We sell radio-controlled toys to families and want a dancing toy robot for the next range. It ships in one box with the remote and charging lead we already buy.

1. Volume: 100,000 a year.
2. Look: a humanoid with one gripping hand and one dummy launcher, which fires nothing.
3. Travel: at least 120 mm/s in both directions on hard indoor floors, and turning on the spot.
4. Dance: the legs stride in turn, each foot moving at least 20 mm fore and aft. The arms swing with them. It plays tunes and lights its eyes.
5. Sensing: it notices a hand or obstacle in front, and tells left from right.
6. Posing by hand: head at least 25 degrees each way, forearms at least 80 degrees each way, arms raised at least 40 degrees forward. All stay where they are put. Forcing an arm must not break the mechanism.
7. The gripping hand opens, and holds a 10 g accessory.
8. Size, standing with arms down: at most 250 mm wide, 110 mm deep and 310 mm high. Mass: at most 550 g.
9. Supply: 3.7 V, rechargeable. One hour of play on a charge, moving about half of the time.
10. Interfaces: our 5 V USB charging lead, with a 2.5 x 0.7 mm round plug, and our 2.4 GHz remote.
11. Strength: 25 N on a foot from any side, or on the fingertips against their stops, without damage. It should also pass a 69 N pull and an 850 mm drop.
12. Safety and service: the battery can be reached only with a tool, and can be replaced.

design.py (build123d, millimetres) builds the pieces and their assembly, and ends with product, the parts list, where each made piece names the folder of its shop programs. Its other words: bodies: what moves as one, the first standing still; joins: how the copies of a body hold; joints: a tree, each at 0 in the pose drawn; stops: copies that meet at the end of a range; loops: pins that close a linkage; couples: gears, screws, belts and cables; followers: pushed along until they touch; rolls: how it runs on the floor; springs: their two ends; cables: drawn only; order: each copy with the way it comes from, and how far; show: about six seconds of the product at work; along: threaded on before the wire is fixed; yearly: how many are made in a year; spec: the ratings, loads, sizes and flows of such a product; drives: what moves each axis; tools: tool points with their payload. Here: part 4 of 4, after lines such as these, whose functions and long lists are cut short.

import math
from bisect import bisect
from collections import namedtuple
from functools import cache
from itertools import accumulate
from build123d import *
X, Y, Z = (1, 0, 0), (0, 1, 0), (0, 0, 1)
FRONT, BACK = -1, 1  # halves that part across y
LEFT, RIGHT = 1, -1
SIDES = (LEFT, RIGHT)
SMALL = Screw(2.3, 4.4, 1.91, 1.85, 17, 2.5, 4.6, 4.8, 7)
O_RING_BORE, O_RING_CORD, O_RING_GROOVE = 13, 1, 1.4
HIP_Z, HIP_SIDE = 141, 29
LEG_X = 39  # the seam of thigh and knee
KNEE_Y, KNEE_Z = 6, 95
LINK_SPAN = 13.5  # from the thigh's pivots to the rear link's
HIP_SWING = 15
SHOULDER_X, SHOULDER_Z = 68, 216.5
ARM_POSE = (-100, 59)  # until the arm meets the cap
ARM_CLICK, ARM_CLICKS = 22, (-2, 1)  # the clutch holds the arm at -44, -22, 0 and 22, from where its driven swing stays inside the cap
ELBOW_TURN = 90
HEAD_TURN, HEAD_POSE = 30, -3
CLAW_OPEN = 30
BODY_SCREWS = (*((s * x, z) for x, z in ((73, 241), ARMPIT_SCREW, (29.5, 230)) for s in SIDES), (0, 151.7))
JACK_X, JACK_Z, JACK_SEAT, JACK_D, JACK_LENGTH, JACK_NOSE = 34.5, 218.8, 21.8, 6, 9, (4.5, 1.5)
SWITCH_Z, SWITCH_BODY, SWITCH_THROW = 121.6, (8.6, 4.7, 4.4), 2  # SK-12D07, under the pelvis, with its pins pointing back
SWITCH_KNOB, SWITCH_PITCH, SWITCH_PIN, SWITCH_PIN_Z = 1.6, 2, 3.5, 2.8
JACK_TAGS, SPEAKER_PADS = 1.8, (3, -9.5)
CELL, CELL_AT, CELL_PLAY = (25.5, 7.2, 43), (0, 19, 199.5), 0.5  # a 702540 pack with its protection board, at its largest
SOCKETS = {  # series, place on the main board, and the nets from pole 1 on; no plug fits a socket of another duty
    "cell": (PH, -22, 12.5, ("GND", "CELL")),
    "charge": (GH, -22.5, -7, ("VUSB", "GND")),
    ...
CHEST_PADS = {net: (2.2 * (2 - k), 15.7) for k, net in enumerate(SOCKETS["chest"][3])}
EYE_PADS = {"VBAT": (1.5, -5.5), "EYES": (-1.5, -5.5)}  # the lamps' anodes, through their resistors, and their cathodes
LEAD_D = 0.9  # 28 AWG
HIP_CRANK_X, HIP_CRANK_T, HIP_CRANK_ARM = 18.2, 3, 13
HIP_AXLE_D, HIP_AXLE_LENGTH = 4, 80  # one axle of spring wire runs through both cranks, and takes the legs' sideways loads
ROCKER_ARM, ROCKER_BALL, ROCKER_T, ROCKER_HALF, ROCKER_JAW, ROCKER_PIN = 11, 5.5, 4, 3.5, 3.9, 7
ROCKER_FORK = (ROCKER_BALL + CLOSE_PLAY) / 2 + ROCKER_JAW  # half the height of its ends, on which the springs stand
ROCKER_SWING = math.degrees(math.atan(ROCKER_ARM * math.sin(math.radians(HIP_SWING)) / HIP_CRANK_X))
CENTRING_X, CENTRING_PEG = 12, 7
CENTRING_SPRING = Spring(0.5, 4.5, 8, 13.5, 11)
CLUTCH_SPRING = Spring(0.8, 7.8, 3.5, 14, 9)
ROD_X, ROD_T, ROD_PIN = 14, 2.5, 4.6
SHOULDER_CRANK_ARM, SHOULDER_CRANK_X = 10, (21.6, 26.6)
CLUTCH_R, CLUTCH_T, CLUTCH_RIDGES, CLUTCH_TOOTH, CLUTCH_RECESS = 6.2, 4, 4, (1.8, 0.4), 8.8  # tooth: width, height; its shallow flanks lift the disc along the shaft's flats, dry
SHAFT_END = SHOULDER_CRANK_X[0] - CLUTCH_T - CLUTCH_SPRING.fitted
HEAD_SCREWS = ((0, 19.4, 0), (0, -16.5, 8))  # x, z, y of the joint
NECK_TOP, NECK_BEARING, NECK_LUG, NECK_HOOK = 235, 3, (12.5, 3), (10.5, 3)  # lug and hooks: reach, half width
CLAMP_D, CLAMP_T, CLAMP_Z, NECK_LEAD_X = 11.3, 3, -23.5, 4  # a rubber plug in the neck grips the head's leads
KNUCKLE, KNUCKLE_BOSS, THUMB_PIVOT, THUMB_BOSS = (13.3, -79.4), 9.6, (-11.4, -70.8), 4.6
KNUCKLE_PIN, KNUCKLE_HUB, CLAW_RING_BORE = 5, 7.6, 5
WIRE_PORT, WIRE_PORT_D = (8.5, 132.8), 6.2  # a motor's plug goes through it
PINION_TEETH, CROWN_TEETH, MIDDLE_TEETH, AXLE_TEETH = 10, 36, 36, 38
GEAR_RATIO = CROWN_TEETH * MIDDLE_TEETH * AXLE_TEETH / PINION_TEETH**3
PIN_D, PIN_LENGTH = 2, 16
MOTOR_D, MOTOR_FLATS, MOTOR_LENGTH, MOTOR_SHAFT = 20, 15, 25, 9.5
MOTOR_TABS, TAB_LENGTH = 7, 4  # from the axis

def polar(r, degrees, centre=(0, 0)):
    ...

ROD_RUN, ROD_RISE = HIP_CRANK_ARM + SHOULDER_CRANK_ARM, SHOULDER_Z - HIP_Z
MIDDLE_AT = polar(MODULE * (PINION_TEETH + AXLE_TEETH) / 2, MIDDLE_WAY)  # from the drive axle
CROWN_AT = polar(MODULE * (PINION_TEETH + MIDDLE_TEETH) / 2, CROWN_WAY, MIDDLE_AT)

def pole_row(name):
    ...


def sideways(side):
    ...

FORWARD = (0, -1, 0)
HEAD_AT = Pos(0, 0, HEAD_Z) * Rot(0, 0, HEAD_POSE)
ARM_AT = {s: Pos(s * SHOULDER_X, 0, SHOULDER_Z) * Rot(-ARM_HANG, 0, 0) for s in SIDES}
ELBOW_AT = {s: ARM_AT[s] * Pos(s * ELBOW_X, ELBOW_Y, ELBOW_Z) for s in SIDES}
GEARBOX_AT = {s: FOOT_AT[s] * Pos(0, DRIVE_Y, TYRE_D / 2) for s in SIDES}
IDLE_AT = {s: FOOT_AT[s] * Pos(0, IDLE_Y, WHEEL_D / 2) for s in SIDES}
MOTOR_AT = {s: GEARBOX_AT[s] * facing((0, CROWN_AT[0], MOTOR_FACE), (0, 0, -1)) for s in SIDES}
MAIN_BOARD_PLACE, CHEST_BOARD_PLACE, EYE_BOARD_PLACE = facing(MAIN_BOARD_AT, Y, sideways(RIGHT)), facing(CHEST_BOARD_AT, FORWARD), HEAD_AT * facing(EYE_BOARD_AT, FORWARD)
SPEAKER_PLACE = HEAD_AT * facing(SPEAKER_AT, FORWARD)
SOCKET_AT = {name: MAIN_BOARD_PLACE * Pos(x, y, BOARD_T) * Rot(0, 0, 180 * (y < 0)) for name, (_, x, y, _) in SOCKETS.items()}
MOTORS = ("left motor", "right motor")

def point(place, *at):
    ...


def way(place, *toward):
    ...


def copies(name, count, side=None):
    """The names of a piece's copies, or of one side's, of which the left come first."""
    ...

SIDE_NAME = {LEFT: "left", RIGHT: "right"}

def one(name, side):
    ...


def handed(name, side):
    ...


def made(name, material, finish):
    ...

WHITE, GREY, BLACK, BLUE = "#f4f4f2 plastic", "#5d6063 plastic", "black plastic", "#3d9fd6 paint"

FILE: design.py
MADE = (
    ("ABS", WHITE, ("Body front", "Body back", "Left hip block", "Right hip block", "Head front", "Head back", "Neck", "Sole", "Gearbox base", "Gearbox cover", "Wheel", "Cell strap")),
    ("ABS", WHITE, [f"{side} {part}" for side in ("Left", "Right") for part in ("forearm front", "forearm back", "thigh inner", "thigh outer", "boot inner", "boot outer")]),
    ("ABS", GREY, ("Handle", "Chest key", "Chest gem", "Ear", "Forearm button", "Barrels", "Palm front", "Palm back", "Fingers front", "Fingers back", "Thigh pad")),
    ("ABS", "#707274 paint", [f"{side} upper arm {half}" for side in ("Left", "Right") for half in ("front", "back")]),
    ("ABS", BLUE, ("Wrist ring", "Ankle disc")),
    ("ABS", BLACK, ("Bezel", "Eye mask")),
    ("PC", "#16171b plastic", ("Visor",)),  # smoked: it looks black, and the eye lamps shine through
    ("acetal (POM)", "#3b3b3d plastic", ("Rear link",)),
    ("acetal (POM)", "white plastic", ("Hip crank", "Push rod", "Shoulder crank", "Shoulder shaft", "Motor pinion", "Middle gear")),
    ("PA6", "#e8e2cf plastic", ("Rocker", "Clutch disc", "Crown gear", "Axle gear")),
    ("TPE", "black rubber", ("Tyre",)),
    ("rubber", "black rubber", ("Cable clamp",)),
    ("foam", "black foam", ("Cell pad",)),
    ("cold-heading steel C10C", "zinc steel", ("Axle",)),
    ("spring steel", "steel", ("Clutch spring", "Centring spring")),
    ("FR4", "green plastic", ("Main board", "Eye board")),
    ("FR4", BLACK, ("Chest board",)),
)
MOTOR = "brushed DC motor, 130 size, knurled shaft, 3-6 V; at 3.7 V 9000 rpm free, 0.4 A running, 1.3 A and 3.5 mN m stalled"
SWITCH = "right-angle slide switch SK-12D07, 0.3 A 50 V"
WASHER_SCREW = {"bought": "washer-head tapping screw 2.3 x 6", "material": "steel", "finish": "zinc steel", "grams": 0.5, "threads": [{"male": True, "d": SMALL.d, "pitch": -1.035, "from": [0, 0, 0], "to": [0, 0, -6]}]}
CONNECTORS = (  # the plain ones are the motors', the wide one is the chest board's
    ("", "B2B-ZR-SM4-TF", "ZHR-2", "2 poles, 1 A", 0.16), ("Wide", "B5B-ZR-SM4-TF", "ZHR-5", "5 poles, 1 A", 0.3), ("Head", "B4B-ZR-SM4-TF", "ZHR-4", "4 poles, 1 A", 0.24),
    ("Switch", "B3B-ZR-SM4-TF", "ZHR-3", "3 poles, 1 A", 0.2), ("Cell", "B2B-PH-SM4-TB", "PHR-2", "2 poles, 2 A", 0.3), ("Charge", "BM02B-GHS-TBT", "GHR-02V-S", "2 poles, 1 A", 0.14),
)
BOUGHT = {
    **{f"{place} screw": {"bought": "TAPPING 2.6x8"} for place in ("Body", "Block", "Upper arm", "Forearm", "Hip", "Thigh", "Boot")},
    **{f"{place} screw": {"bought": "TAPPING 2.3x10"} for place in ("Head", "Palm", "Gearbox", "Eye board", "Handle")},
    **{f"{place} screw": {"bought": "TAPPING 2.3x6"} for place in ("Main board", "Chest board", "Strap")},
    **{f"{place} screw": WASHER_SCREW for place in ("Lower rod", "Upper rod", "Clutch", "Jack")},
    **{f"{place} ring": {"bought": f"ORING {bore}x{O_RING_CORD}"} for place, bore in (("Neck", O_RING_BORE), ("Elbow", O_RING_BORE), ("Claw", CLAW_RING_BORE))},
    "Gear pin": {"bought": f"ISO2338 {PIN_D}x{PIN_LENGTH}"},
    "Hip axle": {"bought": f"straightened spring wire rod {HIP_AXLE_D} x {HIP_AXLE_LENGTH}, EN 10270-1 SM, chamfered", "material": "spring steel", "finish": "steel", "grams": 7.9},
    "Motor": {"bought": MOTOR, "material": "steel", "finish": "zinc steel", "grams": 11},
    "Rotor": {"bought": MOTOR, "material": "steel", "finish": "steel", "grams": 6},
    "Capacitor": {"bought": "ceramic disc capacitor 100 nF 50 V", "material": "ceramic", "finish": "#c8792a plastic", "grams": 0.1},
    "Cell": {"bought": "lithium polymer cell 702540, 3.7 V 600 mAh, with protection board and thermistor", "material": "aluminium", "finish": "aluminium", "grams": 13},
    "Speaker": {"bought": "speaker 27 mm, 16 ohm 0.5 W", "material": "steel", "finish": "zinc steel", "grams": 4},
    "Power switch": {"bought": SWITCH, "material": "steel", "finish": "zinc steel", "grams": 0.3},
    "Switch slider": {"bought": SWITCH, "material": "PA6", "finish": BLACK, "grams": 0.05},
    "Charging jack": {"bought": "DC jack 2.5 x 0.7, 5 V 1 A", "material": "PA6", "finish": BLACK, "grams": 0.5},
    **{f"{duty} socket".strip().capitalize(): {"bought": f"JST {socket_} socket, {rating}", "material": "PA6", "finish": "#efe6cd plastic", "grams": grams} for duty, socket_, _, rating, grams in CONNECTORS},
    **{f"{duty} plug".strip().capitalize(): {"bought": f"JST {plug_} plug, {rating}", "material": "PA6", "finish": "white plastic", "grams": grams / 2} for duty, _, plug_, rating, grams in CONNECTORS},
}


def wheels(side):
    """The two driven wheels, then the two idle ones."""
    return copies("Wheel", 4, side)[:2], copies("Wheel", 4, side)[2:]


HANDS = {LEFT: ["Forearm button-1", "Barrels-1"], RIGHT: ["Wrist ring-1", "Palm front-1", "Palm back-1", "Palm screw-1", "Claw ring-1"]}


def side_bodies(s):
    bodies = {
        "thigh": [handed("thigh inner", s), handed("thigh outer", s), *(one(n, s) for n in ("Thigh pad", "Thigh screw", "Hip screw", "Hip crank", "Lower rod screw"))],
        "rear link": [one("Rear link", s)],
        "boot": [handed("boot inner", s), handed("boot outer", s), *copies("Boot screw", 4, s), *copies("Ankle disc", 2, s), *copies("Gearbox screw", 3, s), *copies("Gear pin", 2, s),
                 *(one(n, s) for n in ("Sole", "Gearbox base", "Gearbox cover", "Motor", "Capacitor"))],
        "drive axle": [copies("Axle", 2, s)[0], one("Axle gear", s), *wheels(s)[0], *copies("Tyre", 2, s)],
        "idle axle": [copies("Axle", 2, s)[1], *wheels(s)[1]],
        "middle gear": [one("Middle gear", s)],
        "crown gear": [one("Crown gear", s)],
        "rotor": [one("Rotor", s), one("Motor pinion", s)],
        "push rod": [one("Push rod", s)],
        "shoulder crank": [one("Shoulder crank", s), one("Upper rod screw", s)],
        "upper arm": [handed("upper arm front", s), handed("upper arm back", s), *(one(n, s) for n in ("Upper arm screw", "Shoulder shaft", "Clutch screw", "Clutch spring", "Elbow ring"))],
        "clutch disc": [one("Clutch disc", s)],
        "forearm": [handed("forearm front", s), handed("forearm back", s), *copies("Forearm screw", 2, s), *HANDS[s]],
    }
    return {f"{SIDE_NAME[s]} {name}": members for name, members in bodies.items()}


def hinge(name, on, moves, at, axis=X, travel=None, **more):
    return {"name": name, "type": "hinge", "on": on, "moves": moves, "at": list(at), "axis": list(axis), **({"range": list(travel)} if travel else {}), **more}


def rod_angle(hip):
    """How far the shoulder crank turns, and the push rod against the hip crank, when the leg swings."""
    low, length = polar(HIP_CRANK_ARM, hip, (0, -ROD_RISE)), math.hypot(ROD_RUN, ROD_RISE)
    span = math.hypot(*low)
    turn = math.degrees(math.atan2(low[1], low[0]) - math.acos((span**2 + SHOULDER_CRANK_ARM**2 - length**2) / (2 * span * SHOULDER_CRANK_ARM)))
    high = polar(SHOULDER_CRANK_ARM, turn)
    return turn + 180, math.degrees(math.atan2(high[1] - low[1], high[0] - low[0]) - math.atan2(ROD_RISE, -ROD_RUN)) - hip


SHOULDER_SWING, ROD_SWING = ([round(v, 2) for v in ends] for ends in zip(rod_angle(HIP_SWING), rod_angle(-HIP_SWING)))
SWING = (-HIP_SWING, HIP_SWING)
RAISED = ARM_CLICK * ARM_CLICKS[0]


def side_joints(s):
    n, x = SIDE_NAME[s], s * LEG_X
    return [
        hinge(f"{n} hip", "trunk", f"{n} thigh", (x, 0, HIP_Z), X, SWING, holds_by="load"),  # the driven boot swings the leg; the centring springs hold it, through the rocker
        hinge(f"{n} knee", f"{n} thigh", f"{n} boot", (x, KNEE_Y, KNEE_Z), X, SWING),
        hinge(f"{n} link", "trunk", f"{n} rear link", (x, LINK_SPAN, HIP_Z), X, SWING),
        hinge(f"{n} wheels", f"{n} boot", f"{n} drive axle", point(GEARBOX_AT[s], 0, 0, 0)),
        hinge(f"{n} idlers", f"{n} boot", f"{n} idle axle", point(IDLE_AT[s], 0, 0, 0)),
        hinge(f"{n} middle gear", f"{n} boot", f"{n} middle gear", point(GEARBOX_AT[s], 0, *MIDDLE_AT)),
        hinge(f"{n} crown gear", f"{n} boot", f"{n} crown gear", point(GEARBOX_AT[s], 0, *CROWN_AT)),
        hinge(f"{n} motor", f"{n} boot", f"{n} rotor", point(MOTOR_AT[s], 0, 0, 0), Z),
        hinge(f"{n} rod", f"{n} thigh", f"{n} push rod", (s * ROD_X, HIP_CRANK_ARM, HIP_Z), X, ROD_SWING),
        hinge(f"{n} shoulder", "trunk", f"{n} shoulder crank", (s * SHOULDER_CRANK_X[0], 0, SHOULDER_Z), X, SHOULDER_SWING),
        hinge(f"{n} arm pose", f"{n} shoulder crank", f"{n} upper arm", (s * SHOULDER_X, 0, SHOULDER_Z), X, ARM_POSE, holds_by=[one("Clutch disc", s), one("Shoulder crank", s)]),
        {"name": f"{n} clutch", "type": "slide", "on": f"{n} upper arm", "moves": f"{n} clutch disc", "at": [s * SHOULDER_CRANK_X[0], 0, SHOULDER_Z], "axis": list(sideways(-s)), "range": [0, CLUTCH_TOOTH[1] + 0.1]},
        hinge(f"{n} elbow", f"{n} upper arm", f"{n} forearm", point(ELBOW_AT[s], 0, 0, 0), way(ELBOW_AT[s], *Z), (-ELBOW_TURN, ELBOW_TURN), holds_by=[one("Elbow ring", s), handed("forearm front", s)]),
    ]


def side_loops(s):
    n = SIDE_NAME[s]
    return [
        {"between": [f"{n} rear link", f"{n} boot"], "at": [s * LEG_X, KNEE_Y + LINK_SPAN, KNEE_Z], "axis": list(X)},
        {"between": [f"{n} push rod", f"{n} shoulder crank"], "at": [s * ROD_X, -SHOULDER_CRANK_ARM, SHOULDER_Z], "axis": list(X)},
        {"between": ["rocker", f"{n} thigh"], "type": "slot", "at": [s * HIP_CRANK_X, -ROCKER_ARM, HIP_Z], "axis": [s * HIP_CRANK_X, -ROCKER_ARM, 0], "along": [s * ROCKER_ARM, HIP_CRANK_X, 0]},
    ]


def side_couples(s):
    n = SIDE_NAME[s]
    stages = (("middle gear", "wheels", -AXLE_TEETH, "Middle gear", "Axle gear"), ("crown gear", "middle gear", -MIDDLE_TEETH, "Crown gear", "Middle gear"), ("motor", "crown gear", CROWN_TEETH, "Motor pinion", "Crown gear"))
    return [{"follows": f"{n} {fast}", "drive": f"{n} {slow}", "ratio": teeth / PINION_TEETH, "between": [one(a, s), one(b, s)]} for fast, slow, teeth, a, b in stages]


def side_joins(s):
    drive, idle = copies("Axle", 2, s)
    pressed = [
        (one("Motor pinion", s), one("Rotor", s)), (one("Axle gear", s), drive), *zip(copies("Tyre", 2, s), wheels(s)[0]),
        *((wheel, axle) for axle, pair_ in zip((drive, idle), wheels(s)) for wheel in pair_),
    ]
    cemented = zip(copies("Ankle disc", 2, s), (handed("boot inner", s), handed("boot outer", s)))
    return [*([a, b, "press"] for a, b in pressed), *([a, b, "glue"] for a, b in cemented), [one("Capacitor", s), one("Motor", s), "solder"],
            [handed("forearm front", s), handed("forearm back", s), "glue"], *([one("Sole", s), one(case, s), "snap"] for case in ("Gearbox base", "Gearbox cover"))]


def side_springs(s):
    n, foot = SIDE_NAME[s], HIP_Z + ROCKER_FORK
    return [
        {"copy": one("Centring spring", s), "from": ["rocker", [s * CENTRING_X, -ROCKER_ARM, foot]], "to": ["trunk", [s * CENTRING_X, -ROCKER_ARM, foot + CENTRING_SPRING.fitted]]},
        {"copy": one("Clutch spring", s), "from": [f"{n} upper arm", [s * SHAFT_END, 0, SHOULDER_Z]], "to": [f"{n} clutch disc", [s * (SHAFT_END + CLUTCH_SPRING.fitted), 0, SHOULDER_Z]]},
    ]


# Leads

UP, DOWN = Z, (0, 0, -1)


def lead(colour, *stations):
    """A wire through stations (body, place) or (body, place, way); without a way it heads from the station before to the one after."""
    spots, through = [Vector(*station[1]) for station in stations], []
    for k, (body, _, *heading) in enumerate(stations):
        toward = Vector(*heading[0]) if heading else (spots[k] - spots[k - 1]).normalized() + (spots[k + 1] - spots[k]).normalized()
        through.append([body, [round(v, 2) for v in spots[k]], [round(v, 3) for v in toward.normalized()]])
    return {"d": LEAD_D, "finish": f"{colour} plastic", "through": through}


COLOURS = {"GND": "black", "ON": "white", "ML1": "blue", "ML2": "white", "MR1": "green", "MR2": "yellow", "SPEAKER": "black", "EYES": "blue", "IR_LEFT": "yellow", "IR_RIGHT": "green", "IR_IN": "white"}  # supplies are red
BEND = 3.2 * LEAD_D


def pole(name, k):
    """Where the lead of pole k + 1 leaves its plug."""
    series, row = pole_row(name)
    return point(SOCKET_AT[name], k * series.pitch - row / 2, 0, series.plug_top)


def from_plug(name, k, rise):
    """The colour and the first two stations of a lead: out of its plug, and a quarter turn up or down."""
    x, y, z = pole(name, k)
    return COLOURS.get(SOCKETS[name][3][k], "red"), ("trunk", (x, y, z), Y), ("trunk", (x, y + BEND, z + rise * BEND), (0, 0, rise))


def motor_lead(s, k):
    n, d = SIDE_NAME[s], k - 0.5  # the two leads lie side by side
    port_y, port_z = WIRE_PORT
    return lead(
        *from_plug(f"{n} motor", k if s == LEFT else 1 - k, -1),
        ("trunk", (s * (9.6 + d), 2, 163)), ("trunk", (s * (9.4 + d), 6, 152), DOWN), ("trunk", (s * (9.4 + d), 6, 139 - 2 * d), DOWN),
        ("trunk", (s * 16, port_y, port_z - d), sideways(s)), ("trunk", (s * 26, port_y, port_z - d), sideways(s)),
        (f"{n} thigh", (s * 31, port_y, port_z - d), sideways(s)), (f"{n} thigh", (s * (35.3 - d), port_y - 2.5, port_z - 6), DOWN),
        (f"{n} thigh", (s * (37 - d), 3.5, 112)), (f"{n} thigh", (s * (LEG_X - d), 1.05, KNEE_Z + 1), DOWN), (f"{n} thigh", (s * (LEG_X - d), 1.7, KNEE_Z - 7.5), DOWN),
        *([(f"{n} boot", (s * (LEG_X + 2), 10, 81.5), (s * 0.3, 1, -0.15))] if k == 0 else []),
        (f"{n} boot", point(MOTOR_AT[s], 0, 2 * d * MOTOR_TABS, -MOTOR_LENGTH - TAB_LENGTH), DOWN),
    )


def switch_lead(k):
    """Beside the waist's screw, and down behind the hip axle."""
    x, y, z = 5.2 * (1 if k else -1), 7 + 1.2 * (k == 2), SWITCH_Z + SWITCH_PIN_Z
    return lead(*from_plug("switch", k, -1), ("trunk", (x, y - 2, 160)), ("trunk", (x, y, 148), DOWN), ("trunk", ((k - 1) * SWITCH_PITCH, 11.5, z + 4), DOWN),
                ("trunk", ((k - 1) * SWITCH_PITCH, SWITCH_BODY[1] / 2 + SWITCH_PIN, z), FORWARD))


def cell_lead(k):
    """This lead and the charging lead are the only ones between the shells; their loops let the back stand 50 off while they are plugged in."""
    x, bottom, y = 21 - 2 * k, CELL_AT[2] - CELL[2] / 2, CELL_AT[1] - CELL[1] / 2 + 0.8
    return lead(*from_plug("cell", k, -1), ("trunk", (x, -1, 172), DOWN), ("trunk", (x, 3, 168), Y), ("trunk", (x, 7, 172), UP), ("trunk", (x, 7 + k, 181), UP), ("trunk", (x - 5, 8 + k, 186), sideways(RIGHT)),
                ("trunk", (x - 10, y - 7, 181), DOWN), ("trunk", (x - 10, y - 7, bottom - 3.5), DOWN), ("trunk", (x - 10, y - 3.5, bottom - 7), Y), *(("trunk", (x - 10, y, z), UP) for z in (bottom - 3.5, bottom)))


def charge_lead(k):
    x, tag = 23 + 1.25 * k, JACK_X + (2 * k - 1) * JACK_TAGS
    return lead(*from_plug("charge", k, -1), ("trunk", (x, -2.5, 172), DOWN), ("trunk", (x, 1.5, 168), Y), ("trunk", (x, 6.5, 173), UP), ("trunk", (x + 3, 12, 192), UP), ("trunk", (tag, 3, 206)),
                ("trunk", (tag, 7, 216.5), (0, 0.6, 1)), ("trunk", (tag, JACK_SEAT - JACK_LENGTH - 2, JACK_Z), Y))


def chest_lead(k):
    """Over the main board's top edge."""
    (x, y, z), pad = pole("chest", k), point(CHEST_BOARD_PLACE, *CHEST_PADS[SOCKETS["chest"][3][k]], 0)
    colour, start, _ = from_plug("chest", k, 1)
    return lead(colour, start, ("trunk", (x + 1.5, y + 4.5, z + 3.5), (0.5, 0, 1)), ("trunk", ((x + 3 * pad[0]) / 4, y - 1, z + 7.5), (0.3, -1, 0.2)), ("trunk", pad, FORWARD))


def head_lead(k):
    """A loop, which is drawn up the neck while the head is closed; then through the neck's clamp, beside the screw boss."""
    s, y, net = (LEFT if k < 2 else RIGHT), (k % 2 - 0.5) * LEAD_D, SOCKETS["head"][3][k]
    if s == LEFT:
        end = point(SPEAKER_PLACE, (2 * k - 1) * SPEAKER_PADS[0], SPEAKER_PADS[1], 2.7), way(HEAD_AT, *Y)
    else:
        end = point(EYE_BOARD_PLACE, *EYE_PADS[net], 0), way(HEAD_AT, *FORWARD)
    x, plug_y, _ = pole("head", k)
    return lead(*from_plug("head", k, -1), ("trunk", (x - 2, plug_y + BEND, 194), DOWN), ("trunk", (x - 3, -1, 190), Y), ("trunk", (x - 4, 3, 194), UP), ("trunk", (s * NECK_LEAD_X, y, NECK_TOP - 12), UP),
                *(("head", point(HEAD_AT, s * NECK_LEAD_X, y, z), UP) for z in (CLAMP_Z, HEAD_SCREWS[1][1] + 2)), ("head", *end))


# Order of assembly


def put(names, toward=None, travel=30):
    step = {"put": [names] if isinstance(names, str) else list(names)}
    return {**step, "from": list(toward), "travel": travel} if toward else step


def group(name, *steps):
    return {"group": name, "steps": list(steps)}


def leg_steps(s):
    n, (drive, idle), out, inward = SIDE_NAME[s], copies("Axle", 2, s), sideways(s), sideways(-s)
    ends = [sideways(end) for end in SIDES]
    return [
        group(f"{n} motor", put([one("Motor", s), one("Rotor", s)]), put(one("Motor pinion", s), DOWN, 10), put(one("Capacitor", s), UP, 10)),
        group(f"{n} axle", put(drive), put(one("Axle gear", s), X, 25)),
        *(group(f"{n} wheel {k + 1}", put(wheel), put(tyre, X, 10)) for k, (wheel, tyre) in enumerate(zip(wheels(s)[0], copies("Tyre", 2, s)))),
        group(f"{n} gearbox", put(one("Gearbox base", s)), put(copies("Gear pin", 2, s), X, 20), put(one("Crown gear", s), X, 20), put(f"@{n} motor", X, 25), put(one("Middle gear", s), X, 20),
              put(f"@{n} axle", X, 30), put(idle, X, 30), put(one("Gearbox cover", s), X, 30), put(copies("Gearbox screw", 3, s), X, 25),
              *(put(f"@{n} wheel {k + 1}", end, 20) for k, end in enumerate(ends)), *(put(wheel, end, 20) for wheel, end in zip(wheels(s)[1], ends)), put(one("Sole", s), DOWN, 20)),
        group(f"{n} thigh", put(handed("thigh inner", s)), put(one("Rear link", s), out, 15), put(handed("thigh outer", s), out, 15), put(one("Thigh screw", s), out)),
        group(f"{n} leg", put(handed("boot outer", s)), put(f"@{n} gearbox", inward, 45), put(f"@{n} thigh", inward, 35), put(handed("boot inner", s), inward, 40), put(copies("Boot screw", 4, s), inward, 50),
              *(put(disc, toward, 15) for disc, toward in zip(copies("Ankle disc", 2, s), (inward, out)))),
    ]


def linkage_steps(s):
    n, out, inward, back = SIDE_NAME[s], sideways(s), sideways(-s), way(ARM_AT[s], *Y)
    return [
        group(f"{n} shoulder", put(handed("upper arm front", s)), put(one("Shoulder shaft", s), back, 20), put(handed("upper arm back", s), back), put(one("Upper arm screw", s), back), put(one("Elbow ring", s), way(ARM_AT[s], *DOWN), 10),
              put(one("Shoulder crank", s), inward, 25), put(one("Clutch disc", s), inward, 25), put(one("Clutch spring", s), inward, 20), put(one("Clutch screw", s), inward, 15)),
        group(f"{n} linkage", put(handed("hip block", s)), put(one("Hip crank", s), inward, 45), put(one("Push rod", s), inward, 20), put(one("Lower rod screw", s), inward, 20),
              put(f"@{n} shoulder", out, 40), put(one("Upper rod screw", s), inward, 20)),
    ]


def forearm_steps(s):
    front, back = way(ELBOW_AT[s], *FORWARD), way(ELBOW_AT[s], *Y)
    fittings = HANDS[LEFT] if s == LEFT else ["@hand"]
    return [put(handed("forearm front", s), front, 40), put(fittings, back, 55), put(handed("forearm back", s), back, 40), put(copies("Forearm screw", 2, s), back, 40)]


HEAD_BACKWARD, HAND_BACKWARD = way(HEAD_AT, *Y), way(ELBOW_AT[RIGHT], *Y)
SOCKET_COPIES, PLUG_COPIES = ([*copies(kind.title(), len(MOTORS)), *(f"{duty} {kind}-1" for duty, *_ in CONNECTORS[1:])] for kind in ("socket", "plug"))
ORDER = [
    *leg_steps(LEFT), *leg_steps(RIGHT), *linkage_steps(LEFT), *linkage_steps(RIGHT),
    group("linkage", put("@right linkage"), put("Rocker-1", X, 20), put("Hip axle-1", X, 60), put("@left linkage", X, 45), put("Block screw-1", X, 45), put(copies("Centring spring", 2), UP, 15),
          *(step for s in SIDES for step in (put(f"@{SIDE_NAME[s]} leg", sideways(s), 25), put(one("Thigh pad", s), sideways(s), 20), put(one("Hip screw", s), sideways(s))))),
    group("head back", put("Head back-1"), put("Speaker-1", way(HEAD_AT, *FORWARD), 20)),
    group("face", put("Head front-1"), put("Visor-1", HEAD_BACKWARD, 45), put("Eye mask-1", HEAD_BACKWARD, 40), put("Eye board-1", HEAD_BACKWARD), put(copies("Eye board screw", 2), HEAD_BACKWARD)),
    group("neck", put("Neck-1"), put("Neck ring-1", DOWN, 8)),
    group("fingers", put("Fingers front-1"), put("Fingers back-1", HAND_BACKWARD, 10)),
    group("hand", put("Palm front-1"), put("@fingers", HAND_BACKWARD), put("Claw ring-1", HAND_BACKWARD, 5), put("Palm back-1", HAND_BACKWARD), put("Palm screw-1", HAND_BACKWARD, 15), put("Wrist ring-1", way(ELBOW_AT[RIGHT], *Z), 20)),
    group("cell", put("Cell-1"), put("Cell pad-1", FORWARD, 5)),
    group("main board", put("Main board-1"), put(SOCKET_COPIES, Y, 10)),
    group("back", put("Body back-1"), put("Handle-1", Y, 25), put(copies("Handle screw", 2), FORWARD, 40), put("Charging jack-1", FORWARD), put("Jack screw-1", FORWARD), put("@cell", FORWARD, 35),
          put("Cell strap-1", FORWARD), put(copies("Strap screw", 2), FORWARD)),
    put("Body front-1"), put(["Chest key-1", "Chest gem-1"], Y, 45), put(copies("Bezel", 3), Y, 45), put("Chest board-1", Y), put(copies("Chest board screw", 2), Y, 35), put("@main board", Y), put(copies("Main board screw", 2), Y),
    put(["Power switch-1", "Switch slider-1"], Y, 15), put("@linkage", Y, 50), put("@neck", Y),
    # The head is closed while the trunk lies open: its plug goes down the empty neck first, and its leads slide freely until the clamp is pressed in from below
    put("@face", way(HEAD_AT, *FORWARD), 45), put(copies("Ear", 2), HEAD_BACKWARD, 20), put("@head back", HEAD_BACKWARD, 20), put(copies("Head screw", 2), HEAD_BACKWARD, 20), put("Cable clamp-1", DOWN, 10),
    put(PLUG_COPIES, Y, 15), put("@back", Y, 50), put(copies("Body screw", len(BODY_SCREWS)), Y, 45),
    *forearm_steps(LEFT), *forearm_steps(RIGHT),
]

product = {
    "name": "Radio-controlled dancing toy robot",
    "yearly": 100000,
    "pieces": {**{key: piece for material, finish, names in MADE for name in names for key, piece in made(name, material, finish).items()}, **BOUGHT},
    "bodies": {
        "trunk": ["Body front-1"],
        "head": ["Head front-1", "Head back-1", "Visor-1", "Eye mask-1", "Eye board-1", "Speaker-1", "Neck-1", "Neck ring-1", "Cable clamp-1", *(c for name in ("Ear", "Head screw", "Eye board screw") for c in copies(name, 2))],
        "rocker": ["Rocker-1"], "fingers": ["Fingers front-1", "Fingers back-1"], "slider": ["Switch slider-1"],
        **side_bodies(LEFT), **side_bodies(RIGHT),
    },
    "joins": [
        ["Cable clamp-1", "Neck-1", "press"], ["Speaker-1", "Head back-1", "glue"], ["Cell pad-1", "Cell-1", "glue"], ["Fingers front-1", "Fingers back-1", "glue"],
        *([name, "Main board-1", "solder"] for name in SOCKET_COPIES),
        *([a, b, "press"] for a, b in zip(PLUG_COPIES, SOCKET_COPIES)),  # friction locks, which come apart by hand
        *side_joins(LEFT), *side_joins(RIGHT),
    ],
    "joints": [
        *side_joints(LEFT), *side_joints(RIGHT),
        hinge("rocker", "trunk", "rocker", (0, -ROCKER_ARM, HIP_Z), Y, (-round(ROCKER_SWING, 2), round(ROCKER_SWING, 2))),
        hinge("neck", "trunk", "head", (0, 0, NECK_TOP), Z, (-HEAD_TURN - HEAD_POSE, HEAD_TURN - HEAD_POSE), holds_by=["Neck ring-1", "Body front-1"]),
        hinge("claw", "right forearm", "fingers", point(ELBOW_AT[RIGHT], -KNUCKLE[0], 0, KNUCKLE[1]), HAND_BACKWARD, (0, CLAW_OPEN), holds_by=["Claw ring-1", "Fingers back-1"]),
        {"name": "power", "type": "slide", "on": "trunk", "moves": "slider", "at": [0, 0, SWITCH_Z], "axis": list(X), "range": [-SWITCH_THROW, 0]},
    ],
    "stops": [
        *({"joint": "rocker", "at": s * round(ROCKER_SWING, 2), "between": ["Rocker-1", "Body front-1"]} for s in SIDES),
        *({"joint": "neck", "at": half * HEAD_TURN - HEAD_POSE, "between": ["Neck-1", shell]} for half, shell in ((FRONT, "Body front-1"), (BACK, "Body back-1"))),
    ],
    "loops": [*side_loops(LEFT), *side_loops(RIGHT)],
    "couples": [*side_couples(LEFT), *side_couples(RIGHT)],
    "followers": [{"joint": f"{SIDE_NAME[s]} clutch", "between": [one("Clutch disc", s), one("Shoulder crank", s)], "toward": -1} for s in SIDES],
    "springs": [*side_springs(LEFT), *side_springs(RIGHT)],
    "rolls": {"along": list(FORWARD), "wheels": [wheel for s in SIDES for wheel in ([f"{SIDE_NAME[s]} wheels", *copies("Tyre", 2, s)], [f"{SIDE_NAME[s]} idlers", *wheels(s)[1]])]},
    # The controller ramps each start and stop over 0.25 s, 0.6 m/s2; the heels' skids meet the floor from 1.6
    "drives": [{"joint": f"{SIDE_NAME[s]} wheels", "by": [one("Motor", s), one("Rotor", s)], "rated": 0.029, "peak": 0.043, "speed": round(5300 * 6 / GEAR_RATIO)} for s in SIDES],
    "tools": [{"on": "Fingers front-1", "at": point(ELBOW_AT[RIGHT], 5, 0, -95), "payload_kg": 0.01}],
    # Rails: VBAT, the cell's 3.7 V through its protection board, a 1.1 A resettable fuse and an SiS415DNT load switch, 1 A running and under 2 A with both motors stalled; the fuse opens on a short;
    #   the slide switch works that gate, so it cuts the drives and carries microamps; charging goes on with it off;
    #   +3V3 from the regulator, 250 mA, for the controller, the radio and the chest board; VUSB, 5 V 0.25 A from the jack to the MCP73831 charger.
    # Motors: each on a bridge of two AO3401A, with a DMG1012T at each gate, and two AO3400A; its 1 ohm ballast keeps a stalled motor to 0.9 A; two leads up the leg. No brakes or encoders: moves are timed.
    # Speaker: an AO3400A on the controller's PWM, two leads through the neck. Eye lamps: a 2N7002, two leads through the neck.
    # Infrared: a controller output for each emitter, pulsed in turn at 38 kHz, an input for the receiver module, +3V3 and ground; five leads to the chest board.
    "cables": [
        *(motor_lead(s, k) for s in SIDES for k in range(2)),
        *(wire(k) for name, wire in (("switch", switch_lead), ("cell", cell_lead), ("charge", charge_lead), ("chest", chest_lead), ("head", head_lead)) for k in range(len(SOCKETS[name][3]))),
    ],
    "order": ORDER,
    "show": [
        {"light": True, "seconds": 0.3},
        {"move": {"roll": 30, "left hip": -HIP_SWING}, "seconds": 0.6},
        {"move": {"roll": 70, "left hip": HIP_SWING}, "seconds": 0.9},
        {"move": {"roll": 110, "left hip": -HIP_SWING}, "seconds": 0.9},
        {"move": {"roll": 140, "left hip": 0}, "seconds": 0.6},
        {"move": {"left arm pose": RAISED, "right arm pose": RAISED, "neck": 25, "claw": CLAW_OPEN}, "seconds": 0.8},
        {"move": {"roll": 110, "left hip": HIP_SWING, "left elbow": 60, "right elbow": -60, "neck": -20, "claw": 0}, "seconds": 0.6},
        {"move": {"roll": 70, "left hip": -HIP_SWING}, "seconds": 0.8},
        {"move": {"roll": 0, "left hip": 0, "left arm pose": 0, "right arm pose": 0, "left elbow": 0, "right elbow": 0, "neck": 0}, "seconds": 1},
    ],
    # The legs' links, cranks and rocker bear 30 N on a boot from any side, nearly seven times the robot's weight.
    # The cell lasts the hour with the motors running half of the time.
    "spec": {"size": [220, 95, 280], "grams": 400, "volts": 3.7, "run_hours": 1},
}
